## Background
Small workshops that tend machines, handle parts and weld light assemblies need a floor-standing six-axis industrial robot arm. We expect to sell 300 a year. The same arm is demonstrated at trade fairs on a stand of its own, where it swings a light sheet about.

## Goals
- Carry 6 kg at a reach of 1.43 m, from the base axis to the wrist centre. The load's centre of mass lies up to 60 mm in front of the tool face and 30 mm off its axis.
- Withstand stops at 3 g, about 180 N at the tool face.
- Turn at 150°/s or more on the three main axes and 360°/s on the wrist axes.
- Travel at least ±150° at the base, 200° in all at the shoulder and ±110° at the wrist bend.
- Repeat a position within ±0.1 mm, approached from one side.
- Allow any motor to be changed on site without parting the arm's links.
- Cost less than 8,000 US dollars to make, with stand and without cabinet.

## Constraints
- The wrist enters fixtures, so it is at most 185 mm wide.
- The arm weighs at most 170 kg without its stand and is placed by crane.
- The stand covers at most 1.7 by 1.4 m and rests loose on a level floor. In production the arm is anchored.
- If control fails at full speed, the base, shoulder and elbow must still be stopped mechanically.
- Every axis holds when power fails, and its position is not lost.
- It works indoors in dust, from 0 to 40 °C.
- The tool face follows ISO 9409-1-40-4-M6.
- An existing cabinet feeds it: 220 V motor drives, 24 V and serial encoder lines, through one power and one signal cable that must not be interchangeable.

The designer's answer:

## What 6 kg at 1.43 m asks of each joint

I estimate 18 kg for the lower arm, 27 kg for the forearm with its motors (balanced about the elbow) and 12 kg for the wrist. With the arm stretched level:

- J2: (18 × 0.30 + 27 × 0.60 + 12 × 1.20 + 6 × 1.39) × 9.81 = 435 N m.
- J3: (12 × 0.60 + 6 × 0.79) × 9.81 = 117 N m.
- J5: 6 × 9.81 × 0.153, plus 1.3 for the wrist body, gives 10 N m. With the wrist bent square, J4 sees the same.
- J1 lifts nothing. Stretched out, links and load have 18 × 0.48² + 27 × 0.78² + 12 × 1.38² + 6 × 1.57² = 58 kg m². Bringing them to 170°/s in half a second takes 58 × 2.97 / 0.5 = 345 N m. A 3 g stop at the load takes 58 × 29.4 / 1.57 = 1,090 N m.

| Axis | Needed, N m | Rated | Needed at 3 g | Peak |
|---|---|---|---|---|
| J1 | 345 | 575 | 1,090 | 1,500 |
| J2 | 435 | 580 | 1,305 | 1,500 |
| J3 | 117 | 205 | 351 | 610 |
| J4 | 10 | 25 | 31 | 56 |
| J5 | 10 | 16 | 31 | 34 |
| J6 | 1.8 | 7 | 5.3 | 23 |

A 6 N m motor on a 121:1 cycloidal reducer gives J2 6 × 121 × 0.8 = 580 N m. At 170°/s it turns at 3,430 rpm, and its top speed is 3,500. J3 uses 2.4 N m and 107:1. At the wrist, 200 W motors drive 50:1 strain wave units, whose own ratings set the limit.

## Where the motors go

The shoulder lies 180 mm ahead of the base axis and 430 mm up. The lower arm is 600 mm, the elbow offset 130 mm and the forearm 640 mm. Reach is 180 + 600 + √(640² + 130²) = 1,433 mm.

| Choice | Alternative | Why it loses |
|---|---|---|
| Elbow motor and reducer at the elbow | At the shoulder, with a parallel rod | Saves 7.7 kg × 0.6 m × 9.81 = 45 N m, but J2 has 145 to spare; the rod adds joints and limits the fold |
| Wrist motors behind the elbow | J5 motor on the bend axis | Motor 116 and reducer 42 fill 158 of the 185 mm, leaving 27 for the wrist body and its second bearing |
| Solid J1 reducer, motor on the axis | Hollow reducer, motor beside it | Cables would pass the middle, but it needs another reducer type and an extra gear stage; cost decides for the J2 set |
| Sand-cast links | Die-cast links | Seven aluminium shapes need seven dies, too much to spread over 300 sets a year |

## A base joint with no hole in the middle

The leads go round the base column in two 25 mm sleeves, each rolling in a U between a fixed tray and a hanger under the turret. The U has a radius of 92 mm, or 76 with its wrap round the column: seven times the thickest lead. A sheet drum guards them.

A pin under the turret meets an upright steel blade at about 171°. At peak torque the force is 1,500 / 0.102 = 14.7 kN. Over a 61 mm lever, the blade's 34 by 15 mm root sees 310 MPa, and the taper above it at most 315. S355 holds that. At full speed the blade bends and is replaced. J2 and J3 meet polyurethane buffers on cast lugs, 2° past their travel. Forward, the floor sets the limit: with the arm on its stand and 127° from upright, even with the forearm raised, the wrist's centre would be 535 − 361 − 119 = 55 mm up, and the fork's radius is 58. So the lower arm has a cast lug that meets the forward J2 buffer at 115°, which leaves 90 + 113 = 203° of travel. At J2's peak torque the buffer presses it with 1,500 / 0.105 = 14.3 kN, about 5 MPa at its 90 by 56 mm root. If the forearm then dips more than 31°, the wrist still meets the floor first, which no stop that leaves 200° can prevent. With the lower arm level it does so at 58°, before the elbow's stop. The stand must rise by at least 430 mm, or the buyer must say whether the floor may stop the arm; no answer is in yet.

## A hollow lower arm on one side

The lower arm hangs on the two reducer outputs, whose internal bearings are the joints' only ones. At its slimmest it is 136 by 67 mm with 10 mm walls. Even the full 1,500 N m there gives only about 13 MPa as a plain box. The wrist's leads climb inside.

## Three drives through one forearm

Three concentric shafts run forward. The J4 tube is aluminium, to keep its inertia low. The J5 tube is 20 mm steel, because the J4 reducer's bore is 21. The J6 shaft is 10 mm.

J4 and J5 are belt driven, 36 teeth to 48. J4's peak puts 56 / 50 / 0.0229 = 49 N into its belt. J6 plugs on through a jaw coupling. In the fork and the wrist body, mitre gears and two more belts carry J5 and J6 to their reducers.

Between its end bearings the J5 tube spans 587 mm. Over 20 K the aluminium housing grows 587 × 11 × 10⁻⁶ × 20 = 0.13 mm more than the steel, so the rear bearing slides in its seat.

## What each piece is made of

| Pieces | Material | Process and what it asks |
|---|---|---|
| Base | Ductile iron | Sand cast; it does not move, so its weight costs no torque |
| Turret, lower arm, forearm, fork, wrist body, rear cover, connector box | A356 | Sand cast; draft, cores and 3 mm of stock on the main machined faces |
| J1 adapter, wrist ring, tool flange | C45 | Turned, drilled, reamed |
| J5 tube, cross shafts | 42CrMo4 | Turned, hardened, ground |
| Motor plate | 6061-T6 | Laser cut, bored, drilled in a jig |
| Side covers, gear cartridges | 6061-T6 | Milled; turned |
| Drum, cable tray, guard, hanger | DC01 | Laser cut, rolled or bent |
| Lead clamps | NBR | Laser cut |
| Stand | S235 | Plasma cut plate, drilled in jigs |

Motors with brakes and encoders, reducers, bearings, seals, gears, pulleys and belts are bought.

## Leads, plugs and turn counts

Each motor has a power and an encoder lead. The eight for J3 to J6 cross the shoulder and the elbow in 34 mm conduit, whose free runs are laid out with bends of 102 mm. Rubber clamps hold them off the castings. The inlets have different shells, 42 and 33 mm, so the two plugs cannot be swapped. Two lithium cells in the connector box are to keep the encoders' turn counts; their board is drawn, but cells and holders aren't in the model yet.

## Building it and opening it again

Base, J1 reducer, turret and J1 motor go together from below upwards. The J2 reducer enters from the right and its motor from the left; then the lower arm goes on. The forearm is built on the bench. Wrist, harness and covers follow.

The large motors come out from outside. The wrist motors come out once the rear cover is off. J4 and J5 stand on slides that tension their belts, and windows below let a finger guide each belt on. Each motor takes its brake with it, so the link that it holds is supported first.

## A stand that rests on its own weight

Plate, bars and pads weigh about 442 kg. The pads' centres lie 0.675 m from the base axis. To resist J1's peak torque, the floor needs a friction coefficient of 1,500 / (594 × 9.81 × 0.675) = 0.38. The stretched arm's sideways pull, 56 × 1,500 / 58 = 1,450 N, adds up to 0.25. Smooth floors may give less, so rubber mats rated 0.6 must go under the pads, though even they aren't shown to hold 0.63. A full-speed blow asks more: the blade bends through only at 1.5 × 1,500 × 355 / 315 = 2,540 N m, which takes 0.65, and a stretched arm also pulls sideways. The stand may then slip even on mats, so its fence must leave it room. A 3 g stop doesn't tip it: 56 × 4 × 9.81 = 2,200 N m against 594 × 9.81 × 0.625 = 3,640. A blow on J2's buffers has still to be worked out.

## Check against the brief

| Target | Verdict |
|---|---|
| 6 kg at 1.43 m | Reach met: 1,433 mm. The drives carry the load; reducer bearings and castings to be tested |
| 3 g stops | Drives suffice, J5 barely (31 of 34 N m; the wrist body may take 2.3 N m of its own weight, not just the 1.3 estimated, and must be weighed before release); reducer bearings and joints to be tested |
| Speeds | Met: 170°/s or more on the main axes, 410 or more at the wrist, whose motors need at most 4,100 of their 6,000 rpm for 360°/s, even with J4 and J5 turning together |
| Travel | Met: ±170°, 203° at the shoulder, and ±130°. Without the lower arm's lug the shoulder would have 245°, but on this stand the arm would meet the floor in the last 28° |
| ±0.1 mm | To be tested |
| Motor change | Met, with the link supported |
| Wrist width | Met: 164 mm |
| 170 kg | About 150 kg estimated; to be weighed. Two lifting eyes, rated 340 kg each, serve the crane |
| Stand area | Met: 1,510 × 1,250 mm |
| Loose stand | Missed on a smooth floor at J1's peak torque (on mats not shown), and even on mats in a full-speed blow; anchor it until running J1 into its blade has shown how far it slips on them and how much room the fence must leave |
| Mechanical stops | Fitted on all three axes, but on this stand the wrist meets the floor before the shoulder's forward stop if the forearm dips more than 31°, and can meet it before the elbow's stop too, which stays open. The strength of the lower arm's lug and full-speed blows at every stop are to be tested. Blade or buffer is then renewed and the lugs inspected |
| Power failure | Holding met: at J2, the worst axis, the brake holds 12 N m and needs 435 / 121 = 3.6. Counts not shown: how long two cells feed six encoders must be worked out |
| Dust, 0 to 40 °C | Sealed and guarded; to be tested |
| Tool face | Met, though six counterbores interrupt the wall of the 25 mm recess |
| Cabinet and plugs | Met; a separate earth wire runs beside the two cables, and the buyer has still to agree to it |
| 8,000 dollars | Not costed, so quotes must be summed before release; the shared J1 and J2 drive, sand casting and bought gears serve it |

The exposed conduits are a further weak spot: they can snag in a tight cell, which calls for a guard not yet designed.

The stand's mats are not in the model that follows yet: how they are held under the pads has still to be worked out.

design.py (build123d, millimetres) builds the pieces and their assembly, and ends with product, the parts list, where each made piece names the folder of its shop programs. Its other words: bodies: what moves as one, the first standing still; joins: how the copies of a body hold; joints: a tree, each at 0 in the pose drawn; couples: gears, screws, belts and cables; cables: drawn only; order: each copy with the way it comes from, and how far; show: about six seconds of the product at work; yearly: how many are made in a year; spec: the ratings, loads, sizes and flows of such a product; drives: what moves each axis; tools: tool points with their payload. Part 1 of 5:

FILE: design.py
"""Six-axis industrial robot, 6 kg at 1.43 m, on its steel stand."""

import math
from bisect import bisect
from functools import cache
from itertools import accumulate
from typing import NamedTuple

from build123d import *


# Each link has its own frame: X forward or along the link, Y to the robot's left (the motor side), Z up.

# ---------------------------------------------------------------- axes
SHOULDER_X, SHOULDER_Z = 180, 430  # J2, from the middle of the foot
LOWER_ARM = 600  # J2 to J3
ELBOW_DROP = 130  # J3 below the roll axis
FOREARM = 640  # J3 to the wrist centre
FLANGE = 90  # wrist centre to the tool flange
LEAN, DIP, BEND = 27, 32.5, 18
J2_RANGE, J3_RANGE = (-90, 113), (-105, 80)  # the lower arm forward from upright, the forearm down from square to it

# ---------------------------------------------------------------- stand
PAD, PAD_T, PAD_AT = 435, 50, (537.5, 407.5)
BAR, BAR_T, BAR_AT = (260, 160), 30, (345, 285)
PLATE, PLATE_T = (750, 730), 25
STAND_PAIR = 100  # screws across a bar
STAND_ROWS = (245, 340, 445)  # spare holes, plate to bar, bar to pad
STAND_H = PAD_T + BAR_T + PLATE_T

# ---------------------------------------------------------------- base
FOOT, FOOT_T, FOOT_R, FOOT_BOLTS = 326, 18, 18, 280
DRUM_D, DRUM_T, DRUM_TOP = 320, 2, 240
RIM_H, RIM_T, RIM_END = 24, 7, -118  # the drum is screwed to this rim
COLUMN_D, COLUMN_WALL = 190, 9
PORTAL_X, PORTAL_T, PORTAL_H = -165, 20, 236  # the wall that carries the connector box
PORTAL_HOLE, PORTAL_HOLE_Z = 70, 64
BOX_W, BOX_WALL, BOX_EDGE = 190, 6, 12
BOX_LOW, BOX_TOP, BOX_KNEE, BOX_BACK = 14, 216, (-255, 216), (-352, 86)
PANEL, PANEL_T, PANEL_WINDOW = (136, 156), 4, (104, 124)  # along the slope, across

# ---------------------------------------------------------------- turret
SKIRT_D, SKIRT_Z, FLOOR_Z = 326, 243, 268
BARREL_D, BARREL_Y, RECESS_D = 222, (-107, 54), 194
J1_FACE, J1_MOTOR_Z = 234, 278  # reducer output, motor flange
J2_MOTOR_Y = -24
ARM_FACE, ARM_PILOT = -110, 6  # the lower arm's inner face, and how far both reducers reach into it
ADAPTER_D, ADAPTER_BOSS, ADAPTER_PCD = 226, 170, 206
TOWER_WALL = 10
TOWER = [(250, -158, 120, -126, 126, 2.6), (274, -155, 96, -106, 106, 3.2), (300, -153, 86, -96, 96, 3.8), (350, -152, 84, -93, 93, 4), (490, -152, 84, -92, 92, 4)]
TOWER_TOP = [(95, 492), (20, 428), (-70, 392), (-170, 356)]
PEDESTAL = [(250, 10, 152, -92, 74, 2.4), (274, 20, 172, -92, 58, 2.8), (310, 32, 216, -98, 46, 3.4), (355, 42, 258, -102, 44, 4), (400, 48, 268, -102, 44, 4)]
CABLE_SLOT = (-128, 22, 80)  # x, width, length
EYES = [(142, -78, 546), (-84, 111, 316)]
EYE_BOSS, EYE_PAD, EYE_WEB = 34, 48, 26  # the upper boss runs on so far forward, as a flat pad on the barrel, and the lower one so far into the tower
TOWER_PORT = (-82, -104, 322)  # where the harness leaves for the arm
PORT_D, PORT_SEAT, PORT_BOSS = 40, 45, 76  # each port has a seat for a rubber clamp
CLAMP_T = 12

# ---------------------------------------------------------------- lower arm: x, front, back, inner face, outer face
ARM_WALL, ARM_MID = 10, 148
ARM = [(-108, -108, 108, 113, 186), (10, -110, 104, 113, 188), (100, -113, 60, 113, 190), (190, -112, 36, 113, 188), (300, -104, 34, 113, 184),
       (400, -94, 42, 113, 180), (500, -85, 61, 113, 177), (590, -80, 79, 113, 175), (680, -80, 80, 113, 175)]
ARM_HOLLOW = (85, 540)
ARM_DISH = (168, 124)  # screw recesses in the outer face at J2 and J3
ARM_WEB = 24  # from the inner face to the floor of these recesses
ARM_LUG, ARM_LUG_HALF = [(-17.6, -136.2), (22.5, -172.3), (85, -88), (-26, -88)], 28  # the lug that meets the forward J2 buffer with its first side: its corners (x, z), and its reach on either side of the parting
ARM_PORTS = [(140, -55, 155), (370, -26, -35)]  # harness in and out: x, z, the way its fitting points
ARM_PORT_Y = -192
PORT_PAD, PORT_SHOULDER = (56, 76), 6  # a pad inside the lower port, across its face and its foot, leaves so thick a shoulder behind the clamp

# ---------------------------------------------------------------- forearm: x, bottom, top, half width, fullness below and above
SEAM, NOSE, NOSE_D, FORE_WALL = -105, 458, 108, 7
FORE = [(-112, -88, 73, 108, 4, 4.8), (-30, -85, 72, 106, 3.8, 4.8), (30, -78, 71, 98, 3.3, 4.4), (100, -68, 67, 80, 2.7, 3.6), (165, -61, 63, 65, 2.3, 2.7),
        (230, -57, 59, 58, 2, 2.1), (340, -55, 55, 55, 2, 2), (465, -54, 54, 54, 2, 2)]
ELBOW_D, ELBOW_Y, ELBOW_RECESS = 164, (-107, 80), 140
J3_MOTOR_Y = 36
WEB = [(-60, -150, -40, 72, 4, 4), (40, -178, -40, 70, 3.5, 4), (90, -128, -35, 56, 2.8, 3), (150, -78, -25, 40, 2.3, 2.5), (215, -50, -20, 24, 2, 2)]
TOP_PADS = [(-62, 68, 75, 44, 22), (-62, -68, 75, 44, 22), (160, 0, 68, 44, 22), (372, 0, 64, 96, 30)]  # for dress packs: x, y, top, length, width
MOTOR_PLATE_T = 8
COVER_FACE, COVER_WALL = SEAM - MOTOR_PLATE_T, 6
COVER = [(-308, -36, 67, 102, 4.6, 4), (-245, -62, 69, 104, 4.3, 4.4), (-170, -83, 71.2, 106.2, 4, 4.7), (-107, -88, 73, 108, 4, 4.8)]
COVER_GROOVES, GROOVE_D = 58, 9
CREASE_D, CREASE_AT = 6, (108, -45)  # a line along both sides: the y and z of its axis at the seam
CREASE_LEANS = {"forearm": 1.2, "cover": 2.3}
COVER_BOSSES, COVER_BOSS_T = [(-58, -66), (58, -66)], 14  # two screws lie in channels in the underside
EAR, EAR_D = (-127, 44), 56  # where the conduit enters
THROAT_R = 5  # rounds the edge inside the cover over which the leads leave its bulge

# ---------------------------------------------------------------- wrist
RING_T = 8  # the dark ring
FORK_X = NOSE + 1 + RING_T
CHEEK_R, CHEEK_X, CHEEK_Y = 57, 545, 70
SLOT_X, SLOT_W = 560, 88
SIDE_COVER_R, SIDE_COVER_T = 55, 12
WRIST_D, WRIST_W, WRIST_NOSE_D, WRIST_NOSE = 92, 84, 78, 48
MITRE_X = 529  # common apex of the mitre gears in the fork
BELT_Y = 71  # middle of each belt
DRAFT = 1.5


# ================================================================ flowing bodies
def section(x, z0, z1, y0, y1, below, above, mid, slope):
    """A full, rounded outline across X. Both halves lean in from the parting at mid."""
    centre, half, edges = (z0 + z1) / 2, (z1 - z0) / 2, []
    for high in (y1 - mid, y0 - mid):
        lean, fine = min(slope * abs(high), 0.6 * half), []
        for k in range(401):
            t = k * math.pi / 400
            power = 2 / (above if k < 200 else below)
            rise = math.sin(t) ** power if 0 < k < 400 else 0
            fine.append(Vector(x, centre + (half - lean * rise) * math.copysign(abs(math.cos(t)) ** power, math.cos(t)), mid + high * rise))
        run = [0, *accumulate((b - a).length for a, b in zip(fine, fine[1:]))]
        spots = [(bisect(run, s := run[-1] * k / 12) - 1, s) for k in range(1, 12)]
        points = [fine[0], *(fine[i] + (fine[i + 1] - fine[i]) * ((s - run[i]) / (run[i + 1] - run[i])) for i, s in spots), fine[-1]]
        ways = [Vector(0, -lean, way * high).normalized() * (run[-1] / 12) for way in (1, -1)]
        edges.append(Edge.make_spline(points, ways, parameters=list(range(13)), scale=False))
    return Wire(edges)


def rounded(row, depth, how):
    """Rows that close an end over depth: as a "dome", as a "hub" about the pull, or "flat" with an edge of that radius."""
    x, z0, z1, y0, y1, below, above, mid = row
    centre, out = (z0 + z1) / 2, []
    for f in (0.12, 0.2, 0.3, 0.4, 0.5, 0.6, 0.7, 0.8, 0.87, 0.93, 0.97, 0.99, 1):
        fz, fy = {"dome": (f, f), "hub": (f, 1 - (1 - f) ** 4 * 1.3), "flat": (1, 1)}[how]
        edge = abs(depth) * (1 - f) * (how == "flat")
        out.append((x + depth * (1 - math.sqrt(1 - f * f)), centre + (z0 - centre) * fz + edge, centre + (z1 - centre) * fz - edge,
                    mid + (y0 - mid) * fy + edge, mid + (y1 - mid) * fy - edge, below, above, mid))
    return out


def even(rows):
    """Rows at even steps, on curves that pass through the given ones and never overshoot them."""
    steps = [math.hypot(b[0] - a[0], max(abs(v - u) for u, v in zip(a[1:5], b[1:5]))) for a, b in zip(rows, rows[1:])]
    rates = [[(v - u) / h for u, v in zip(a, b)] for a, b, h in zip(rows, rows[1:], steps)]
    slopes = [rates[0], *([2 * p * q / (p + q) if p * q > 0 else 0 for p, q in zip(a, b)] for a, b in zip(rates, rates[1:])), rates[-1]]
    out, count = [], min(max(round(sum(steps) / 15), 20), 40)
    for i in range(count):
        s, k = i * sum(steps) / (count - 1), 0
        while k < len(steps) - 1 and s > steps[k]:
            s, k = s - steps[k], k + 1
        t, h = s / steps[k], steps[k]
        out.append([(1 + 2 * t) * (1 - t) ** 2 * a + t * (1 - t) ** 2 * h * p + t * t * (3 - 2 * t) * b + t * t * (t - 1) * h * q
                    for a, b, p, q in zip(rows[k], rows[k + 1], slopes[k], slopes[k + 1])])
    return out


def body(rows, wall=0, start=None, end=None, at=Plane.XZ, most=4):
    """A smooth solid through rows, drafted both ways along Y (up to most times as much where it tapers); with wall, the room inside it. start and end are (depth, how)."""
    def beside(rows, k):
        return rows[max(k - 1, 0)], rows[min(k + 1, len(rows) - 1)]

    def steep(rows, k, i):
        a, b = beside(rows, k)
        return math.hypot(1, (b[i] - a[i]) / (b[0] - a[0]))

    rows = [(r[0], *(r[i] + wall * steep(rows, k, i) * (1 if i % 2 else -1) for i in range(1, 5)), *r[5:]) for k, r in enumerate(rows)]
    for way, how in ((1, start), (-1, end)):
        first, rest = (rows[0], rows[1:]) if way > 0 else (rows[-1], rows[-2::-1])
        first = (first[0] + way * (wall if how else -bool(wall)), *first[1:])
        rows = ((rounded(first, way * max(how[0] - wall, 4), how[1]) if how else [first]) + rest)[::way]
    rows = even(rows)
    return Solid.make_loft([at * section(*r, math.tan(math.radians(DRAFT)) * min(max(steep(rows, k, 1), steep(rows, k, 2)), most)) for k, r in enumerate(rows)])


def centred(rows, y=0):
    """Rows of a body that is symmetric about y."""
    return [(x, z0, z1, -y - half, -y + half, below, above, -y) for x, z0, z1, half, below, above in rows]


def upright(rows):
    """Rows (z, back, front, right, left, fullness) of a body that stands on the turret."""
    return [(*r, r[5], 0) for r in rows]


STANDING = Plane(origin=(0, 0, 0), x_dir=(0, 0, 1), z_dir=(0, 1, 0))


def facing(origin, way, x_dir=None):
    """The plane at origin that looks along "+X", "-Y" and so on."""
    normal = [(way[1] == a) * (1 if way[0] == "+" else -1) for a in "XYZ"]
    return Plane(origin=origin, x_dir=x_dir or ((0, 1, 0) if way[1] == "X" else (1, 0, 0)), z_dir=normal)


def spun(outline, at=Plane.XY, edges=()):
    """A solid of revolution from (diameter, height) corners; edges lists (corner, radius)."""
    corners = [(d / 2, z) for d, z in outline]
    with BuildPart() as solid:
        with BuildSketch(Plane.XZ) as half:
            with BuildLine():
                Polyline(*corners, close=True)
            make_face()
            for k, radius in edges:
                fillet(half.vertices().sort_by_distance((*corners[k], 0))[0], radius)
        revolve(axis=Axis.Z)
    return at.location * solid.part


def barrel(d, y0, y1, x, z, edge=4):
    """A drum along Y with draft both ways from y = 0."""
    slope = 2 * math.tan(math.radians(1.2))
    return spun([(0, y0), (d + slope * y0, y0), (d, 0), (d - slope * y1, y1), (0, y1)], facing((x, 0, z), "+Y"), [(1, edge), (3, edge)])


def cup(d, depth, at, edge=6, above=10):
    """The room of a cast recess, d across at its mouth in the plane at."""
    slope = 2 * math.tan(math.radians(2))
    return spun([(0, -depth), (d - slope * depth, -depth), (d + slope * above, above), (0, above)], at, [(1, edge)])


def slab(outline, half, edge):
    """An outline in the XZ plane, thickened both ways along Y with draft and rounded edges."""
    with BuildPart() as solid:
        extrude(Plane.XZ * outline, amount=half, both=True, taper=DRAFT)
        if edge:
            ends = solid.faces().filter_by(Axis.Y)
            fillet(ends.edges(), edge)
    return solid.part


def oval(x0, x1, radius):
    with BuildSketch() as outline:
        with Locations(((x0 + x1) / 2, 0)):
            SlotCenterToCenter(x1 - x0, 2 * radius)
    return outline.sketch


STOCK = 3  # on machined faces of castings


def port_boss(at):
    return spun([(0, STOCK), (PORT_BOSS, STOCK), (PORT_BOSS + 6, -24), (0, -24)], facing(at, "-Y"))


def arm_on_turret(angle):
    return Pos(SHOULDER_X, 0, SHOULDER_Z) * Rot(0, angle - 90, 0)


def forearm_on_arm(angle):
    return Pos(LOWER_ARM, 0, 0) * Rot(0, 90 + angle, 0) * Pos(0, 0, ELBOW_DROP)


class Stop(NamedTuple):
    """A buffer of diameter d on a cast lug. It meets the lower arm, which then lies at arm, on the edge (x, y, z) that looks along way. root: the lug's length behind it."""
    arm: Location
    edge: tuple
    way: float
    d: float
    root: float

    @property
    def seat(self):
        return self.arm * Pos(self.edge) * Rot(0, self.way, 0) * facing((0, 0, BUFFER_H), "-Z", (0, 1, 0)).location * Rot(0, -DRAFT, 0)


OVERRUN, BUFFER_H, BUFFER_STUD = 2, 20, 12  # J2 and J3 meet their end stops so many degrees past their ranges, on the robot's right
J2_STOPS = [Stop(arm_on_turret(J2_RANGE[0] - OVERRUN), (170, -140, 38.5), 10, 40, 56), Stop(arm_on_turret(J2_RANGE[1] + OVERRUN), (2.4, -140, -154.2), 222, 40, 70)]
J3_STOPS = [Stop(forearm_on_arm(J3_RANGE[0] - OVERRUN).inverse(), (510, -135, 63), -12, 30, 44), Stop(forearm_on_arm(J3_RANGE[1] + OVERRUN).inverse(), (500, -135, -85), 176, 30, 92)]
J2_BACKING = ((18, -70, 346), 96, 56)  # a pad inside the wall behind the rear lug: the middle of its face, its length and height
J3_BACKINGS = [((-75, -90, -4), 100, 120), ((125, -56, -4), 60, 90)]  # behind both lugs
BACKING_DEEP, BACKING_SLOPE = 40, 60  # their sides run out into the wall


def stop_lug(stop):
    tip = stop.d / 2 + 2
    with BuildPart() as lug:
        for x in (-tip, stop.root):
            with BuildSketch(Plane.YZ.offset(x)):
                RectangleRounded(stop.d + 10 + 0.24 * (x + tip), 16 + 0.32 * (x + tip), 4, align=(Align.CENTER, Align.MAX))
        loft()
    return stop.seat * lug.part


def backing(middle, long, high):
    with BuildPart() as pad:
        with BuildSketch(facing(middle, "-Y")):
            RectangleRounded(long, high, 10)
        extrude(amount=BACKING_DEEP, taper=-BACKING_SLOPE)
    return pad.part


def creases(lean, long):
    """The rooms of the two lines that run from the seam, forward if long is positive, and fade out."""
    (y, z), rod = CREASE_AT, spun([(0, -12), (CREASE_D, -12), (CREASE_D, abs(long)), (0, abs(long))], facing((0, 0, 0), "+X" if long > 0 else "-X"))
    return [Pos(SEAM, side * y, z) * Rot(0, 0, -side * math.copysign(lean, long)) * rod for side in (-1, 1)]


@cache
def turret_skirt():
    return spun([(0, SKIRT_Z - 2 * STOCK - 2), (SKIRT_D, SKIRT_Z - 2 * STOCK - 2), (SKIRT_D, SKIRT_Z + 14), (SKIRT_D - 80, FLOOR_Z), (0, FLOOR_Z + 4)], edges=[(2, 9)])


@cache
def turret_barrel():
    return barrel(BARREL_D, BARREL_Y[0] - STOCK, BARREL_Y[1], SHOULDER_X, SHOULDER_Z)


@cache
def turret_skin():
    with BuildSketch() as sky:
        with BuildLine():
            top = Spline(*TOWER_TOP)
            Polyline(top @ 1, (TOWER_TOP[-1][0], 200), (200, 200), (200, TOWER_TOP[0][1]), top @ 0)
        make_face()
    ridge = [Plane.XZ.offset(y) * Pos(0, -abs(y) * math.tan(math.radians(2))) * sky.sketch.face() for y in (-150, 0, 150)]
    with BuildPart() as skin:
        add(body(upright(TOWER), at=STANDING))
        loft(ridge, ruled=True, mode=Mode.INTERSECT)
        add(turret_skirt())
        add(body(upright(PEDESTAL), at=STANDING))
        add([turret_barrel(), port_boss(TOWER_PORT), *map(stop_lug, J2_STOPS)])
        extrude(Pos(EYES[0]) * oval(0, EYE_PAD, EYE_BOSS / 2), amount=-26, taper=-5)
        extrude(Pos(EYES[1]) * Rot(0, 0, -90) * oval(0, EYE_WEB, EYE_BOSS / 2), amount=-62, taper=-5)
    return skin.part


def arm_rows():
    return [(*r, 5, 5, ARM_MID) for r in ARM]


def arm_lug():
    with BuildSketch() as outline:
        Polygon(*ARM_LUG, align=None)
        fillet(outline.vertices(), 6)
    return Pos(0, -ARM_MID, 0) * slab(outline.sketch, ARM_LUG_HALF, 0)


@cache
def arm_skin():
    with BuildPart() as skin:
        add(body(arm_rows(), start=(-ARM[0][0], "hub"), end=(ARM[-1][0] - LOWER_ARM, "hub")))
        add(arm_lug())
        for x, d in ((0, BARREL_D - 8), (LOWER_ARM, ELBOW_D - 8)):  # the rings that meet the barrels
            add(spun([(0, STOCK), (d - 3, STOCK), (d - 1, -ARM_MID - ARM_FACE), (d - 24, -ARM_MID - ARM_FACE - 22), (0, -ARM_MID - ARM_FACE - 22)], facing((x, ARM_FACE, 0), "+Y")))
        for x, z, _ in ARM_PORTS:
            add(port_boss((x, ARM_PORT_Y, z)))
    return skin.part


@cache
def elbow_barrel():
    return barrel(ELBOW_D, ELBOW_Y[0] - STOCK, ELBOW_Y[1], 0, -ELBOW_DROP)


@cache
def forearm_skin():
    with BuildPart() as skin:
        add(body(centred(FORE)))
        add(body(centred(WEB)))
        add(creases(CREASE_LEANS["forearm"], 130), mode=Mode.SUBTRACT)
        add([elbow_barrel(), *map(stop_lug, J3_STOPS)])
        for x, y, top, length, width in TOP_PADS:
            with BuildSketch(Plane.XY.offset(top)):
                with Locations((x, y)):
                    SlotOverall(length, width)
            extrude(amount=-16, taper=-12)
    return skin.part


def bulge_rows():
    y, z = EAR
    return centred([(x, z - r, z + r, r + wide, 2.3, 2.3) for x, r, wide in ((-205, 24, 8), (-150, 26, 9), (COVER[-1][0] - 1, 28, 10))], y + 10)


def screw_channel(y, z, wide, x):
    """Open downward and to the rear, from x on."""
    with BuildPart() as channel:
        with BuildSketch(facing((x, y, z - 20), "-X")):
            SlotCenterToCenter(40, wide, rotation=90)
        extrude(amount=190, taper=-1.2)
    return channel.part


@cache
def cover_skin():
    with BuildPart() as skin:
        add(body(centred(COVER), start=(12, "flat"), most=1))
        add(body(bulge_rows(), start=(36, "dome"), most=1))
        rise = math.degrees(math.atan2(COVER[-1][2] - COVER[0][2], COVER[-1][0] - COVER[0][0]))
        for y in (-COVER_GROOVES / 2, COVER_GROOVES / 2):
            groove = spun([(0, 0), (GROOVE_D, 0), (GROOVE_D, 200), (0, 200)], facing((0, 0, 0), "-X"), [(1, 4)])
            add(Pos(COVER_FACE - 8, y, COVER[-1][2] + 1) * Rot(0, -rise, 0) * groove, mode=Mode.SUBTRACT)
        add([screw_channel(y, z, 12, COVER_FACE - COVER_BOSS_T) for y, z in COVER_BOSSES], mode=Mode.SUBTRACT)
        add(creases(CREASE_LEANS["cover"], -160), mode=Mode.SUBTRACT)
    return skin.part


def fork_slot():
    with BuildPart() as slot:
        with BuildSketch():
            with Locations((SLOT_X + 90, 0)):
                RectangleRounded(180, SLOT_W, 12)
        extrude(amount=CHEEK_R + 30, both=True)
    return slot.part


@cache
def fork_skin():
    with BuildPart() as skin:
        add(slab(oval(CHEEK_X, FOREARM, CHEEK_R + 1.5), CHEEK_Y + STOCK, 3))
        add(spun([(0, FORK_X - 2 * STOCK), (NOSE_D, FORK_X - 2 * STOCK), (NOSE_D, CHEEK_X - 20), (NOSE_D - 16, CHEEK_X), (0, CHEEK_X)], facing((0, 0, 0), "+X")))
    return skin.part


@cache
def wrist_skin():
    with BuildPart() as skin:
        add(barrel(WRIST_D, -WRIST_W / 2 - STOCK, WRIST_W / 2 + STOCK, 0, 0, 2))
        add(spun([(0, 0), (WRIST_NOSE_D + 4, 0), (WRIST_NOSE_D, WRIST_NOSE + 2 * STOCK), (0, WRIST_NOSE + 2 * STOCK)], facing((0, 0, 0), "+X")))
    return skin.part


def box_outline(inset=0):
    with BuildSketch() as outline:
        with BuildLine():
            Polyline((PORTAL_X + 30, BOX_LOW), (PORTAL_X + 30, BOX_TOP), BOX_KNEE, BOX_BACK, (BOX_BACK[0], BOX_LOW + 10), close=True)
        make_face()
        fillet(outline.vertices(), 20)
        if inset:
            offset(amount=-inset)
    return outline.sketch


# ================================================================ machined features
PITCH = {3: 0.5, 4: 0.7, 5: 0.8, 6: 1, 8: 1.25, 10: 1.5, 12: 1.75, 16: 2}
CLEAR = {3: 3.4, 4: 4.5, 5: 5.5, 6: 6.6, 8: 9, 10: 11, 12: 13.5, 16: 18}
POINT = 0.3  # height of a drill's point for each millimetre of its diameter
LEAD_IN = 0.5
PLAY, LARGE_PLAY = 0.04, 0.08  # taken off a spigot: the more where its seat is wide or hardened
GRIP = 0.02  # a bearing ring is so much tight in its seat, the small ones half as much
UNDERSIZE = 0.03  # of the reamers for seats that alone hold a dowel or a drawn cup
PIN_GRIP = 0.02  # a dowel is so much tight in a hole that is open behind it


class Holes(NamedTuple):
    """Like holes in the plane at, which looks out of the metal. kind: drill, tap or ream; sink: a counterbore's diameter and depth."""
    at: Plane
    spots: list
    d: float
    depth: float
    kind: str = "drill"
    through: bool = False
    sink: tuple = ()
    fine: float = 0
    spare: float = 3  # pitches drilled past a blind thread

    @property
    def pitch(self):
        return self.fine or PITCH[self.d]

    @property
    def drill(self):
        return {"drill": self.d, "ream": round(self.d - (0.2 if self.d <= 13 else 0.5), 1)}.get(self.kind) or round(self.d - self.pitch + 0.01, 1)

    @property
    def drilled(self):
        """Depth of the drill's full diameter."""
        return self.depth + (0 if self.through or self.kind == "drill" else self.spare * self.pitch if self.kind == "tap" else 1.5)

    def seats(self, lift=0):
        """Where the screw heads bear: in the counterbores, or lift above the plane."""
        return [self.at.location * Pos(x, y, lift - (self.sink[1] if self.sink else 0)) for x, y in self.spots]


class Bore(NamedTuple):
    """Round steps (diameter, depth) below the plane at. Those numbered in seats locate a part and have a lead-in."""
    at: Plane
    steps: list
    seats: tuple = ()


class Notch(NamedTuple):
    """A zero notch in the edge of the face at, whose x points outward; it ends r from the origin. At an axis's zero one gauge blade enters the notches of both links."""
    at: Plane
    r: float
    depth: float = 8


NOTCH_W, NOTCH_L = 4, 16


class Key(NamedTuple):
    """DIN 6885 A, square: its side, its length, and the depth of its seat in the shaft."""
    wide: float
    long: float
    deep: float

    def top(self, d):
        return d / 2 - self.deep + self.wide


class Keyseat(NamedTuple):
    """The seat of a key in a shaft along z, toward +x."""
    key: Key
    d: float
    z: float

    @property
    def at(self):
        return radial(self.d - 2 * self.key.deep, self.z)


SMALL_KEY, TUBE_KEY = Key(2, 10, 1.2), Key(3, 10, 1.8)  # on the 8 mm shafts and on the tubes


def key_outline(key):
    with BuildSketch() as outline:
        SlotOverall(key.long, key.wide, rotation=90)
    return outline.sketch


def keyway(wide, top):
    """Takes the way for a key out of the hub that is being built, toward +x."""
    Box(top + 0.2, wide, 400, align=(Align.MIN, Align.CENTER, Align.CENTER), mode=Mode.SUBTRACT)


def cut(*features):
    """Takes holes, bores, notches and keyseats out of the piece that is being built."""
    for f in features:
        if isinstance(f, Notch):
            extrude(f.at * oval(f.r + NOTCH_W / 2, f.r + NOTCH_L, NOTCH_W / 2), amount=-f.depth, mode=Mode.SUBTRACT)
            continue
        if isinstance(f, Keyseat):
            extrude(f.at * key_outline(f.key), amount=f.key.wide, mode=Mode.SUBTRACT)
            continue
        if isinstance(f, Bore):
            outline, top = [(0, 0)], 0
            for k, (d, depth) in enumerate(f.steps):
                outline += [(d + 2 * LEAD_IN, -top), (d, -top - LEAD_IN)] if k in f.seats else [(d, -top)]
                outline, top = outline + [(d, -depth)], depth
            add(spun(outline + [(0, -top)], f.at), mode=Mode.SUBTRACT)
            continue
        outline = [(0, 0), *([(f.sink[0], 0), (f.sink[0], -f.sink[1]), (f.d, -f.sink[1])] if f.sink else [(f.d, 0)]), (f.d, -f.depth)]
        if f.drilled > f.depth:
            outline += [(f.drill, -f.depth), (f.drill, -f.drilled)]
        hole = spun(outline + [(0, -f.drilled - (0 if f.through else POINT * f.drill))])
        add([f.at.location * Pos(x, y) * hole for x, y in f.spots], mode=Mode.SUBTRACT)


def face_off(*planes):
    """Takes away all that stands above each plane."""
    for plane in planes:
        split(bisect_by=plane, keep=Keep.BOTTOM)


def ring(pcd, count, start=0):
    return [(pcd / 2 * math.cos(a), pcd / 2 * math.sin(a)) for a in (math.radians(start + 360 * k / count) for k in range(count))]


def polar(r, degrees):
    return ring(2 * r, 1, degrees)[0]


def corners(x, y):
    return [(a * x / 2, b * y / 2) for a in (-1, 1) for b in (-1, 1)]


def radial(d, z, turn=0):
    """The plane that touches the diameter d at height z."""
    return Plane(Rot(0, 0, turn) * facing((d / 2, 0, z), "+X").location)


def broken(outline, size=LEAD_IN):
    """A turned outline with a chamfer at each corner that has a third entry."""
    out = []
    for k, (d, z, *marked) in enumerate(outline):
        if not marked:
            out.append((d, z))
            continue
        for d1, z1, *_ in (outline[k - 1], outline[(k + 1) % len(outline)]):
            far = math.hypot((d1 - d) / 2, z1 - z)
            out.append((round(d + (d1 - d) * size / far, 3), round(z + (z1 - z) * size / far, 3)))
    return out


def grease_port(at, deep, x=0, y=0):
    """M10x1, drilled so deep."""
    return Holes(at, [(x, y)], 10, 12, "tap", fine=1, spare=deep - 12)


C = "chamfer"
UP = (Align.CENTER, Align.CENTER, Align.MIN)


# ================================================================ bought units
class Servo(NamedTuple):
    """An AC servo motor with brake and encoder. Origin on its flange, shaft toward +z, sockets toward +x."""
    side: float
    flange: float
    length: float
    cap: tuple
    spigot: tuple
    pcd: float
    screw: int
    shaft: tuple
    key: float

    @property
    def bolts(self):
        return ring(self.pcd, 4, 45)

    @property
    def key_top(self):
        return self.shaft[0] / 2 + 0.4 * self.key


class Cycloid(NamedTuple):
    """A two-stage cycloidal reducer. Origin on its output face, body toward -z. flange: depths of its two faces."""
    length: float
    outer: float
    pilot: float
    flange: tuple
    pcd: float
    screw: int
    output: float
    out_pcd: float
    out_count: int
    out_screw: int
    pin: int
    gear: float
    ratio: int

    @property
    def case_bolts(self):
        return ring(self.pcd, 16, 11.25)

    @property
    def out_bolts(self):
        return ring(self.out_pcd, self.out_count)

    @property
    def out_pin(self):
        return -self.out_pcd / 2, 0


MAIN_MOTOR = Servo(130, 12, 190, (80, 42), (110, 5), 145, 8, (22, 55), 6)
ELBOW_MOTOR = Servo(80, 8, 140, (80, 40), (70, 3), 90, 6, (19, 35), 6)
WRIST_MOTOR = Servo(60, 7, 92, (54, 24), (50, 3), 70, 5, (14, 30), 5)
MAIN_REDUCER = Cycloid(70, 183, 150, (28, 48), 168, 8, 130, 88, 9, 10, 8, 40, 121)
ELBOW_REDUCER = Cycloid(62, 133, 108, (26, 42), 121, 5, 94, 64, 9, 8, 6, 30, 107)
DOWELS = {4: 10, 6: 16, 8: 20, 12: 30}  # ISO 2338, diameter and length: half of each lies in either part
MAIN_GEAR, ELBOW_GEAR = (7, 77), (6, 136)  # the input gears' ends, from the motor's flange
SOCKETS = {"Power": (MAIN_MOTOR.side / 2, -128, 28), "Encoder": (MAIN_MOTOR.cap[0] / 2, -212, 22)}  # from the motor's axis, from its flange, thread
SOCKET_H, SOCKET_THREAD = 22, 10


def servo_case(m):
    notch = m.pcd / 2 * math.sqrt(0.5) - m.screw
    with BuildPart() as case:
        with BuildSketch():
            Rectangle(m.side, m.side)
            Circle(m.pcd / 2 + 1.25 * m.screw, mode=Mode.INTERSECT)
        extrude(amount=-m.flange)
        with BuildSketch(Plane.XY.offset(-m.flange)) as frame:
            Rectangle(m.side, m.side)
            with Locations(*corners(2 * notch + m.side, 2 * notch + m.side)):  # ways for the key
                RectangleRounded(m.side, m.side, m.screw, mode=Mode.SUBTRACT)
        extrude(amount=m.flange - m.length)
        for z in (0.2, 0.68):  # joints of the end shield and the brake
            with BuildSketch(Plane.XY.offset(-z * m.length)):
                Rectangle(m.side + 2, m.side + 2)
                Rectangle(m.side - 1.2, m.side - 1.2, mode=Mode.SUBTRACT)
            extrude(amount=1, mode=Mode.SUBTRACT)
        if m is ELBOW_MOTOR:
            with BuildSketch(Plane.XY.offset(-m.length)):
                RegularPolygon(m.cap[0] / 2, 8, major_radius=False, rotation=22.5)
            extrude(amount=-m.cap[1])
            chamfer(case.faces().sort_by(Axis.Z)[0].edges(), 3)
        else:
            add(spun([(0, -m.length), (m.cap[0], -m.length), (m.cap[0], -m.length - m.cap[1]), (0, -m.length - m.cap[1])], edges=[(2, 5)]))
        add(spun(broken([(0, 0), (m.spigot[0] - PLAY, 0), (m.spigot[0] - PLAY, m.spigot[1], C), (0, m.spigot[1])])))
        add(spun([(0, 10), (m.shaft[0] + 0.1, 10), (m.shaft[0] + 0.1, -20), (m.side / 2 + 1, -20), (m.side / 2 + 1, 20 - m.length), (0, 20 - m.length)]), mode=Mode.SUBTRACT)
        cut(Holes(Plane.XY, m.bolts, CLEAR[m.screw], m.flange, through=True))
        if m is MAIN_MOTOR:
            for x, z, d in SOCKETS.values():
                with Locations(facing((x - 6, 0, z), "+X")):
                    Box(d + 10, d + 10, 9, align=UP)
                    Cylinder(d / 2, SOCKET_H + 6, align=UP)
        else:
            with Locations((m.side / 2, 0, -0.55 * m.length), (m.cap[0] / 2, 0, -m.length - m.cap[1] / 2)):  # power and encoder plugs
                Box(20, 22, 16)
    return case.part


def servo_rotor(m):
    d, long = m.shaft
    with BuildPart() as rotor:
        add(spun(broken([(0, long), (d, long, C), (d, -20.1), (m.side / 2, -20.1), (m.side / 2, 20.1 - m.length), (0, 20.1 - m.length)])))
        with BuildSketch(Plane.YZ.offset(d / 2 - 2)):  # its key
            with Locations((0, 0.62 * long)):
                SlotOverall(0.66 * long, m.key, rotation=90)
        extrude(amount=m.key_top - d / 2 + 2)
        if m is not WRIST_MOTOR:
            with Locations((0, 0, long)):
                Hole(3, 16)
    return rotor.part


def make_main_motor():
    return servo_case(MAIN_MOTOR)


def make_main_rotor():
    return servo_rotor(MAIN_MOTOR)


def make_elbow_motor():
    return servo_case(ELBOW_MOTOR)


def make_elbow_rotor():
    return servo_rotor(ELBOW_MOTOR)


def make_wrist_motor():
    return servo_case(WRIST_MOTOR)


def make_wrist_rotor():
    return servo_rotor(WRIST_MOTOR)


def cycloid_case(r):
    near, far = r.flange
    wide, neck, pilot = r.output + 0.2, r.output - 19, r.pilot - LARGE_PLAY
    with BuildPart() as case:
        add(spun(broken([(wide, -8), (pilot, -8, C), (pilot, -near), (r.outer, -near, C), (r.outer, -far, C), (pilot, -far), (pilot, -r.length, C), (wide, -r.length),
                         (wide, 12 - r.length), (neck, 12 - r.length), (neck, -20), (wide, -20)])))
        cut(Holes(Plane.XY.offset(-near), r.case_bolts, CLEAR[r.screw], far - near, through=True))
    return case.part


def cycloid_output(r):
    neck, bore = r.output - 20, r.gear + 1
    with BuildPart() as output:
        add(spun(broken([(bore, 0), (r.output - LARGE_PLAY, 0, C), (r.output - LARGE_PLAY, -19.9), (neck, -19.9), (neck, 11.9 - r.length), (r.output, 11.9 - r.length), (r.output, 1 - r.length), (bore, 1 - r.length)])))
        with Locations(*r.out_bolts):
            Hole(r.out_screw / 2, 22)
        with Locations(r.out_pin):
            Hole(r.pin / 2, DOWELS[r.pin] / 2)
    return output.part


def input_gear(r, m, ends):
    """The reducer's input gear, bored for the motor. Origin on the motor's flange."""
    with BuildPart() as gear:
        add(spun(broken([(m.shaft[0], ends[0], C), (r.gear, ends[0], C), (r.gear, ends[1], C), (11, ends[1]), (11, m.shaft[1] + 8), (CLEAR[6], m.shaft[1] + 8),
                         (CLEAR[6], m.shaft[1]), (m.shaft[0], m.shaft[1])])))
        with Locations((m.shaft[0] / 2, 0, 0)):
            Box(m.key - 0.6, m.key, m.shaft[1], align=UP, mode=Mode.SUBTRACT)
    return gear.part


def make_main_reducer_case():
    return cycloid_case(MAIN_REDUCER)


def make_main_reducer_output():
    return cycloid_output(MAIN_REDUCER)


def make_main_input_gear():
    return input_gear(MAIN_REDUCER, MAIN_MOTOR, MAIN_GEAR)


def make_elbow_reducer_case():
    return cycloid_case(ELBOW_REDUCER)


def make_elbow_reducer_output():
    return cycloid_output(ELBOW_REDUCER)


def make_elbow_input_gear():
    return input_gear(ELBOW_REDUCER, ELBOW_MOTOR, ELBOW_GEAR)


# The J4 unit, hollow, size 20. Origin on the seat of its flange, output toward +z
ROLL_OD, ROLL_FLANGE, ROLL_BODY, ROLL_DEPTH, ROLL_FRONT, ROLL_OUT, ROLL_IN = 95, 8, 74, 25.5, 18, 22, -31.5
ROLL_BORE, ROLL_SHAFT, ROLL_OUT_D, ROLL_IN_D = 21, 26, 62, 34
ROLL_BOLTS, ROLL_OUT_BOLTS, ROLL_IN_BOLTS, ROLL_PIN = ring(84, 12), ring(46, 8), ring(27.5, 6), polar(23, 22.5)
ROLL_SEAT = NOSE - ROLL_FRONT
WAVE_RATIO, WAVE_PIN = 50, 4


def make_roll_reducer_case():
    with BuildPart() as case:
        add(spun(broken([(ROLL_SHAFT + 0.9, -ROLL_DEPTH), (ROLL_BODY, -ROLL_DEPTH, C), (ROLL_BODY, 0), (ROLL_OD, 0), (ROLL_OD, ROLL_FLANGE), (ROLL_BODY, ROLL_FLANGE),
                         (ROLL_BODY, ROLL_FRONT, C), (ROLL_OUT_D + 0.9, ROLL_FRONT), (ROLL_OUT_D + 0.9, 2), (ROLL_SHAFT + 0.9, 2)], 0.8)))
        cut(Holes(Plane.XY.offset(ROLL_FLANGE), ROLL_BOLTS, 3.5, ROLL_FLANGE, through=True))
    return case.part


def make_roll_reducer_output():
    with BuildPart() as output:
        add(spun(broken([(ROLL_SHAFT + 0.9, 2.3), (ROLL_OUT_D - PLAY, 2.3, C), (ROLL_OUT_D - PLAY, ROLL_OUT, C), (ROLL_SHAFT + 0.9, ROLL_OUT)])))
        with Locations(*[(x, y, ROLL_OUT) for x, y in ROLL_OUT_BOLTS]):
            Hole(2, 10)
        with Locations((*ROLL_PIN, ROLL_OUT)):
            Hole(WAVE_PIN / 2, DOWELS[WAVE_PIN] / 2)
    return output.part


def make_roll_reducer_input():
    with BuildPart() as shaft:
        add(spun(broken([(ROLL_BORE, ROLL_IN), (ROLL_IN_D, ROLL_IN), (ROLL_IN_D, -ROLL_DEPTH - 0.4), (ROLL_SHAFT, -ROLL_DEPTH - 0.4), (ROLL_SHAFT, ROLL_OUT - 2, C), (ROLL_BORE, ROLL_OUT - 2, C)])))
        with Locations(*[(x, y, ROLL_IN) for x, y in ROLL_IN_BOLTS]):
            Cylinder(1.5, 9, mode=Mode.SUBTRACT)
    return shaft.part


class Mitre(NamedTuple):
    """A stock mitre gear with a keyway. Origin at the apex, hub toward -z, key and set screw toward +x. back is its mounting distance."""
    module: float
    teeth: int
    face: float
    back: float
    hub: float
    bore: float
    key: Key
    screw: int

    @property
    def screw_z(self):
        return 0.9 * self.screw - self.back

    @property
    def key_at(self):
        """From the apex to the middle of its key."""
        return self.back - 0.5 - self.key.long / 2


SHAFT_D, SHAFT_COLLAR, SHAFT_END = 8, 10.5, 77  # all small shafts of the wrist; where the cross shafts end on either side
TUBE_D, CORE_D = 20, 10  # the J5 tube, and the J6 shaft inside it
SHIM_T = 0.5  # each mitre lies on a shim against a shoulder; the fitter measures the housing and picks it from 0.3 to 0.7
TUBE_MITRE, LARGE_MITRE = Mitre(1.25, 32, 8, 40, 32, TUBE_D, TUBE_KEY, 4), Mitre(1.25, 32, 8, 34, 32, SHAFT_D, SMALL_KEY, 4)
SMALL_MITRE = Mitre(1, 20, 4.3, 20, 16, SHAFT_D, SMALL_KEY, 3)


class Pulley(NamedTuple):
    """A stock HTD 3M pulley with a keyway toward +x. flanges: the sides that have one; screw_z: the height of its set screw, if it has one; nose: a lead-in cone at +z."""
    teeth: int
    bore: float
    key: Key
    wide: float = 12
    flanges: tuple = (-1, 1)
    screw_z: float | None = 0
    nose: float = 0

    @property
    def pitch_d(self):
        return BELT_PITCH * self.teeth / math.pi

    @property
    def d(self):
        return round(self.pitch_d - 0.76, 2)


BELT_PITCH, BELT_W, BELT_T = 3, 9, 1.2
CROSS_PULLEY = Pulley(30, SHAFT_D, SMALL_KEY)
OPEN_PULLEY = CROSS_PULLEY._replace(flanges=(-1,))  # the belt slides on to it from the side

# The J5 unit, size 17 with a keyed input shaft. Origin on the seat of its flange, output toward +z
BEND_OD, BEND_FLANGE, BEND_BODY, BEND_OUT, BEND_OUT_D, BEND_BACK = 79, 6, 63, 30, 46, -12
BEND_BOLTS, BEND_OUT_BOLTS, BEND_PIN = ring(71, 8, 22.5), ring(27, 6, 30), polar(13.5, 180)
BEND_SEAT = 52  # to the right of the middle
BEND_KEYSEAT = Keyseat(SMALL_KEY, SHAFT_D, BEND_SEAT - BELT_Y)


def input_shaft(z0, shoulder, z1, keyseat):
    """From its free end z0, past its keyseat and its shoulder, to a collar at z1 inside its unit."""
    return turned(broken([(0, z0), (SHAFT_D, z0, C), (SHAFT_D, shoulder), (SHAFT_COLLAR, shoulder), (SHAFT_COLLAR, z1 - 8), (24, z1 - 8), (24, z1), (0, z1)]), keyseat)


def make_bend_reducer_case():
    with BuildPart() as case:
        add(spun(broken([(SHAFT_COLLAR + 0.1, BEND_BACK), (56, BEND_BACK, C), (56, -BEND_FLANGE), (BEND_OD, -BEND_FLANGE), (BEND_OD, 0), (BEND_BODY, 0), (BEND_BODY, BEND_OUT - 4, C),
                         (BEND_OUT_D + 0.2, BEND_OUT - 4), (BEND_OUT_D + 0.2, 20), (54.2, 20), (54.2, 8), (24.2, 8), (24.2, -0.1), (SHAFT_COLLAR + 0.1, -0.1)])))
        cut(Holes(Plane.XY, BEND_BOLTS, CLEAR[4], BEND_FLANGE, through=True))
    return case.part


def make_bend_reducer_output():
    with BuildPart() as output:
        add(spun(broken([(0, 8.1), (54, 8.1), (54, 19.9), (BEND_OUT_D, 19.9), (BEND_OUT_D, BEND_OUT, C), (0, BEND_OUT)])))
        with Locations(*[(x, y, BEND_OUT) for x, y in BEND_OUT_BOLTS]):
            Hole(2.5, 9)
        with Locations((*BEND_PIN, BEND_OUT)):
            Hole(WAVE_PIN / 2, DOWELS[WAVE_PIN] / 2)
    return output.part


def make_bend_reducer_input():
    return input_shaft(BEND_SEAT - SHAFT_END, BEND_SEAT - BELT_Y + OPEN_PULLEY.wide / 2, 8, BEND_KEYSEAT)


# The J6 unit, size 14 with a keyed input shaft. Origin on the seat of its flange, output toward +z
TWIST_OD, TWIST_FLANGE, TWIST_PILOT, TWIST_OUT, TWIST_OUT_D = 74, 20, 52, 23, 44
TWIST_BOLTS, TWIST_OUT_BOLTS, TWIST_PIN = ring(65, 8, 22.5), ring(23, 6), polar(11.5, 270)
TWIST_HOLES = Holes(Plane.XY.offset(TWIST_FLANGE), TWIST_BOLTS, CLEAR[3], TWIST_FLANGE, through=True, sink=(6, 11))
TWIST_KEYSEAT = Keyseat(SMALL_KEY, SHAFT_D, SMALL_MITRE.key_at - WRIST_NOSE)
SHAFT_TIP = 8  # each shaft ends so far short of its mitre's apex


def make_twist_reducer_case():
    with BuildPart() as case:
        add(spun(broken([(SHAFT_COLLAR + 0.1, -26), (30, -26, C), (30, -12), (TWIST_PILOT, -12, C), (TWIST_PILOT, 0), (TWIST_OD, 0), (TWIST_OD, TWIST_FLANGE, C), (TWIST_OUT_D + 0.2, TWIST_FLANGE),
                         (TWIST_OUT_D + 0.2, 14), (50.2, 14), (50.2, 4), (24.2, 4), (24.2, -4.1), (SHAFT_COLLAR + 0.1, -4.1)])))
        cut(TWIST_HOLES)
    return case.part


def make_twist_reducer_output():
    with BuildPart() as output:
        add(spun(broken([(0, 4.1), (50, 4.1), (50, 13.9), (TWIST_OUT_D, 13.9), (TWIST_OUT_D, TWIST_OUT, C), (0, TWIST_OUT)])))
        with Locations(*[(x, y, TWIST_OUT) for x, y in TWIST_OUT_BOLTS]):
            Hole(2, 8)
        with Locations((*TWIST_PIN, TWIST_OUT)):
            Hole(WAVE_PIN / 2, DOWELS[WAVE_PIN] / 2)
    return output.part


def make_twist_reducer_input():
    return input_shaft(SHAFT_TIP - WRIST_NOSE, SMALL_MITRE.back + SHIM_T - WRIST_NOSE, 4, TWIST_KEYSEAT)


def half_tooth(module, teeth, radius, backlash):
    """Half the angle that an involute tooth takes at this radius."""
    def involute(r):
        slant = math.acos(min(module * teeth / 2 * math.cos(math.radians(20)) / r, 1))
        return math.tan(slant) - slant
    return (math.pi / 2 - backlash / module) / teeth + involute(module * teeth / 2) - involute(radius)


def mitre_gear(g):
    pitch, lean = g.module * g.teeth / 2, math.sqrt(0.5)
    toe = 1 - g.face * lean / pitch

    def heel(rise, size=1):
        return 2 * (pitch + rise * lean) * size, (rise * lean - pitch) * size

    def gap(size):
        flank = [(rise, math.pi / g.teeth - half_tooth(g.module, g.teeth / lean, pitch / lean + rise, 0.08) / lean) for rise in (g.module * k for k in (-1.25, -0.6, 0, 0.5, 1.15))]
        spots = [(heel(rise, size), side * angle) for side in (1, -1) for rise, angle in flank[::side]]
        return Wire.make_polygon([(d / 2, d / 2 * math.tan(angle), z) for (d, z), angle in spots])

    rim, dish = heel(-2.2 * g.module), heel(-2 * g.module, toe)
    with BuildPart() as gear:
        add(spun([(g.bore, -g.back), (g.hub, -g.back), (g.hub, rim[1]), rim, heel(g.module), heel(g.module, toe), dish, (g.bore, dish[1])]))
        space = Solid.make_loft([gap(1.03), gap(toe - 0.03)], ruled=True)
        add([Rot(0, 0, 360 * k / g.teeth) * space for k in range(g.teeth)], mode=Mode.SUBTRACT)
        keyway(g.key.wide, g.key.top(g.bore))
        cut(Holes(radial(g.hub, g.screw_z), [(0, 0)], g.screw, g.hub / 2, through=True))
    return gear.part


def make_tube_mitre():
    return mitre_gear(TUBE_MITRE)


def make_large_mitre():
    return mitre_gear(LARGE_MITRE)


def make_small_mitre():
    return mitre_gear(SMALL_MITRE)

def timing_pulley(p):
    with BuildPart() as pulley:
        with BuildSketch():
            Circle(p.d / 2)
            with PolarLocations(p.d / 2 - 0.3, p.teeth):
                Circle(0.95, mode=Mode.SUBTRACT)
        extrude(amount=p.wide / 2, both=True)
        for side in p.flanges:
            with Locations((0, 0, side * (p.wide - 1) / 2)):
                Cylinder(round(p.d / 2 + 2), 1)
        if p.nose:
            add(spun([(p.d + p.nose, p.wide / 2 - 2 * p.nose), (p.d + p.nose, p.wide / 2), (p.d - p.nose, p.wide / 2)]), mode=Mode.SUBTRACT)
        Hole(p.bore / 2)
        keyway(p.key.wide, p.key.top(p.bore))
        if p.screw_z is not None:
            cut(Holes(radial(p.d, p.screw_z), [(0, 0)], 4, p.d / 2, through=True))
    return pulley.part


def make_pulley():
    return timing_pulley(CROSS_PULLEY)


def make_open_pulley():
    return timing_pulley(OPEN_PULLEY)


# The belts in the fork are 315 long. An idler on a slide presses each on its back
IDLER_D, IDLER_AT = 32, ((MITRE_X + FOREARM) / 2, 18.4)


def belt_outline(r):
    """Round both pulleys at the radius r, and under the idler."""
    (x, y), between = IDLER_AT, (CROSS_PULLEY.d + IDLER_D) / 2 + BELT_T
    fall, under = math.asin(between / math.hypot(x - MITRE_X, y)) - math.atan2(y, x - MITRE_X), between - r
    s, c = math.sin(fall), math.cos(fall)
    with BuildSketch() as outline:
        with BuildLine():
            front = ThreePointArc((FOREARM, -r), (FOREARM + r, 0), (FOREARM - r * s, r * c))
            dip = ThreePointArc((x + under * s, y - under * c), (x, y - under), (x - under * s, y - under * c))
            rear = ThreePointArc((MITRE_X + r * s, r * c), (MITRE_X - r, 0), (MITRE_X, -r))
            for a, b in ((front, dip), (dip, rear), (rear, front)):
                Line(a @ 1, b @ 0)
        make_face()
    return outline.sketch


def timing_belt(outer, inner):
    with BuildPart() as belt:
        with BuildSketch():
            add(outer)
            add(inner, mode=Mode.SUBTRACT)
        extrude(amount=BELT_W / 2, both=True)  # its teeth are left off
    return belt.part


def make_belt():
    return timing_belt(belt_outline(CROSS_PULLEY.d / 2 + BELT_T), belt_outline(CROSS_PULLEY.d / 2))


# The J4 and J5 motors drive their tubes through dry belts, 36 teeth to 48. One wide pulley serves both motors and passes through the motor plate
MOTOR_KEY, MOTOR_BELT, HUB_JOURNAL = Key(WRIST_MOTOR.key, 20, 3), 255, 28
MOTOR_PULLEY = Pulley(36, WRIST_MOTOR.shaft[0], MOTOR_KEY, 32, (), -3.5, 6)
TUBE_PULLEYS = {"J4": Pulley(48, HUB_JOURNAL, TUBE_KEY), "J5": Pulley(48, TUBE_D, TUBE_KEY, screw_z=None)}


def belt_centres(long, small, large):
    run = long / 4 - math.pi * (small.pitch_d + large.pitch_d) / 8
    return round(run + math.sqrt(run ** 2 - (large.pitch_d - small.pitch_d) ** 2 / 8), 2)


WRIST_MOTOR_Y = belt_centres(MOTOR_BELT, MOTOR_PULLEY, TUBE_PULLEYS["J5"])


def make_motor_pulley():
    return timing_pulley(MOTOR_PULLEY)


def make_j4_pulley():
    return timing_pulley(TUBE_PULLEYS["J4"])


def make_j5_pulley():
    return timing_pulley(TUBE_PULLEYS["J5"])


def motor_belt_outline(more):
    """Round a tube's pulley at the origin and a motor's along +x, so much outside them."""
    large, small = TUBE_PULLEYS["J5"].d / 2 + more, MOTOR_PULLEY.d / 2 + more
    s = (large - small) / WRIST_MOTOR_Y
    c = math.sqrt(1 - s * s)
    with BuildSketch() as outline:
        with BuildLine():
            tube = ThreePointArc((large * s, large * c), (-large, 0), (large * s, -large * c))
            motor = ThreePointArc((WRIST_MOTOR_Y + small * s, -small * c), (WRIST_MOTOR_Y + small, 0), (WRIST_MOTOR_Y + small * s, small * c))
            Line(tube @ 1, motor @ 0)
            Line(motor @ 1, tube @ 0)
        make_face()
    return outline.sketch


def make_motor_belt():
    return timing_belt(motor_belt_outline(BELT_T), motor_belt_outline(0))


# A backlash-free jaw coupling, size 14, lets the J6 motor plug on to its shaft
COUPLING_D, COUPLING_HUB, COUPLING_GAP, SPIDER_T, SPIDER_CORE = 30, 11, 13, 10, 16


def jaws(start):
    """Two opposite eighths of a circle."""
    with BuildSketch() as outline:
        for turn in (start, start + 180):
            Polygon((0, 0), polar(COUPLING_D, turn - 22.5), polar(COUPLING_D, turn + 22.5), align=None)
        Circle(COUPLING_D / 2, mode=Mode.INTERSECT)
        Circle(SPIDER_CORE / 2, mode=Mode.SUBTRACT)
    return outline.sketch


def coupling_hub(bore, key, start):
    """Origin on the face from which its jaws stand toward +z."""
    with BuildPart() as hub:
        add(spun(broken([(bore, -COUPLING_HUB, C), (COUPLING_D, -COUPLING_HUB, C), (COUPLING_D, 0), (bore, 0)])))
        keyway(key.wide, key.top(bore))
        extrude(jaws(start), amount=(COUPLING_GAP + SPIDER_T) / 2, dir=(0, 0, 1))
        cut(Holes(radial(COUPLING_D, -COUPLING_HUB / 2), [(0, 0)], 4, COUPLING_D / 2, through=True))
    return hub.part


def make_motor_coupling_hub():
    return coupling_hub(WRIST_MOTOR.shaft[0], MOTOR_KEY, 45)


def make_shaft_coupling_hub():
    return coupling_hub(SHAFT_D, SMALL_KEY, 45)


def make_coupling_spider():
    with BuildPart() as spider:
        with BuildSketch():
            Circle(COUPLING_D / 2 - 0.25)
            add([jaws(45), jaws(135)], mode=Mode.SUBTRACT)
        extrude(amount=SPIDER_T / 2, both=True)
        Cylinder(4, COUPLING_GAP)  # the pip that keeps the hubs apart
    return spider.part


BEARINGS = {"688": (8, 16, 5), "6201": (12, IDLER_D, 10), "6804": (20, 32, 7), "6810": (50, 65, 7)}  # all are sealed on both sides


def inner_ring(name):
    bore, outer, wide = BEARINGS[name]
    split_d = bore + 0.32 * (outer - bore)
    with BuildPart() as inner:
        add(spun(broken([(bore, 0, C), (split_d, 0), (split_d, wide), (bore, wide, C)], 0.25)))
    return inner.part


def outer_ring(name):
    bore, outer, wide = BEARINGS[name]
    split_d, lip = bore + 0.32 * (outer - bore) + 0.1, outer - 0.32 * (outer - bore)
    with BuildPart() as shell:
        add(spun(broken([(split_d, 0.3), (lip, 0.3), (lip, 0), (outer, 0, C), (outer, wide, C), (lip, wide), (lip, wide - 0.3), (split_d, wide - 0.3)], 0.25)))
    return shell.part


NEEDLE_OD, NEEDLE_L = 14, 12


def make_needle_bearing():
    return turned(broken([(CORE_D + 0.04, 0), (NEEDLE_OD, 0, C), (NEEDLE_OD, NEEDLE_L, C), (CORE_D + 0.04, NEEDLE_L)], 0.4))


CORD, CORD_SEAT = 2, (2.7, 1.5)  # O-rings, and the width and depth of their seats
OUTPUT_RINGS = {MAIN_REDUCER: 60, ELBOW_REDUCER: 45}  # bores of those between an output's middle and its screws


def o_ring(bore):
    with BuildPart() as seal:
        Torus((bore + CORD) / 2, CORD / 2)
    return seal.part


def case_seal_seat(at, r):
    """The step round a reducer's pilot for the O-ring under its flange."""
    return Bore(at, [(r.pilot + 2 * CORD_SEAT[0], CORD_SEAT[1]), (r.pilot, 2 * CORD_SEAT[1])], (1,))


def lip_seal(shaft, outer, wide):
    """Its open side, which faces the grease, is at z = wide."""
    k = min((outer - shaft) / 15, 1)
    return turned([(outer - k, 0), (outer, 0.7 * k), (outer, wide), (outer - 4 * k, wide), (outer - 4 * k, 0.3 * wide), (shaft + 5 * k, 0.3 * wide), (shaft + 4.5 * k, 0.95 * wide),
                   (shaft + 3 * k, 0.95 * wide), (shaft, 0.72 * wide), (shaft + 3 * k, 0.28 * wide), (shaft + 3 * k, 0)])


MAIN_SEAL, ELBOW_SEAL = (MAIN_REDUCER.gear, 55, 8), (ELBOW_REDUCER.gear, 47, 7)
TUBE_SEAL, SHAFT_SEAL = (TUBE_D, 28, 4), (12, 20, 4)  # they close the two grease rooms of the wrist's mitres. Each goes on after its shaft, back first
TUBE_CONE, SHAFT_CONE = (17.7, 2), (10.2, 2.5)  # their lead-ins to DIN 3760: the tip's diameter and the length


def make_main_seal():
    return lip_seal(*MAIN_SEAL)


def make_elbow_seal():
    return lip_seal(*ELBOW_SEAL)


def make_tube_seal():
    return lip_seal(*TUBE_SEAL)


def make_shaft_seal():
    return lip_seal(*SHAFT_SEAL)


def circlip(groove, thick, wide, lug):
    """DIN 471."""
    with BuildPart() as clip:
        with BuildSketch():
            with Locations((0, 0.2 * wide)):
                Circle(groove / 2 + 0.8 * wide)
            with Locations((0, -0.3 * groove)):
                Rectangle(3 * lug, groove, align=(Align.CENTER, Align.MAX))
            Circle(groove / 2 + lug, mode=Mode.INTERSECT)
            Circle(groove / 2, mode=Mode.SUBTRACT)
            Rectangle(0.8 * lug, groove * 2, align=(Align.CENTER, Align.MAX), mode=Mode.SUBTRACT)
            with Locations(*[(side * 0.95 * lug, -math.sqrt((groove / 2 + lug / 2) ** 2 - (0.95 * lug) ** 2)) for side in (-1, 1)]):
                Circle(lug / 5, mode=Mode.SUBTRACT)
        extrude(amount=thick)
    return clip.part


TUBE_CLIP, SHAFT_CLIP = (19, 1.2, 2.6, 4), (7.6, 0.8, 1.5, 3.2)  # groove, thickness, width, lug


def make_tube_circlip():
    return circlip(*TUBE_CLIP)


def make_shaft_circlip():
    return circlip(*SHAFT_CLIP)


CAP_HEAD = {3: (5.5, 2.5), 4: (7, 3), 5: (8.5, 4), 6: (10, 5), 8: (13, 6), 10: (16, 8), 12: (18, 10), 16: (24, 14)}  # head, key


@cache
def make_screw(name):
    """ISO 4762 cap screws, ISO 7380 button heads and ISO 4026 set screws, by their names."""
    standard, size = name.split()
    d, long = map(int, size[1:].split("x"))
    head, key = CAP_HEAD[d]
    shank = [(0, -long), (0.76 * d, -long), (d, 0.12 * d - long), (d, 0)]
    top = {"ISO4762": [(head, 0), (head, 0.9 * d), (head - 0.18 * d, d), (0, d)], "ISO4026": [(0, 0)],
           "ISO7380": [(1.9 * d, 0), (1.9 * d, 0.08 * d), (1.6 * d, 0.3 * d), (0.8 * d, 0.55 * d), (0, 0.55 * d)]}[standard]
    with BuildPart() as screw:
        add(spun(shank + top))
        with BuildSketch(Plane.XY.offset(top[-1][1])):
            RegularPolygon({"ISO4762": key, "ISO4026": d / 2, "ISO7380": 0.6 * d}[standard] / 2, 6, major_radius=False)
        extrude(amount=-0.4 * d if standard == "ISO7380" else -d / 2, mode=Mode.SUBTRACT)
    return screw.part


def dowel(d):
    return turned(broken([(0, 0), (d, 0, C), (d, DOWELS[d], C), (0, DOWELS[d])], d / 10))


def dowels(places, d):
    """Each with its middle at its place."""
    return [place * Pos(0, 0, -DOWELS[d] / 2) * dowel(d) for place in places]


def dowel_hole(at, spot, d):
    return Holes(at, [spot], d, DOWELS[d] / 2 + 1, "ream")


STOP_PIN_D, STOP_PIN_L, STOP_PIN_THREAD = 16, 40, 16  # ISO 8735, M8


def make_stop_pin():
    """Origin at the tapped end."""
    thread_hole = Holes(Plane.XY, [(0, 0)], 8, STOP_PIN_THREAD, "tap")
    return turned(broken([(0, -STOP_PIN_L), (STOP_PIN_D, -STOP_PIN_L, C), (STOP_PIN_D, 0, C), (0, 0)], 1), thread_hole)


WASHERS = {4: (4.3, 9, 0.8), 5: (5.3, 10, 1), 6: (6.4, 12, 1.6), 8: (8.4, 16, 1.6), 10: (10.5, 20, 2)}  # ISO 7089
SHIM, TUBE_SHIM = (SHAFT_D, 11, SHIM_T), (TUBE_D, 28, SHIM_T)  # the small one touches only a bearing's inner ring
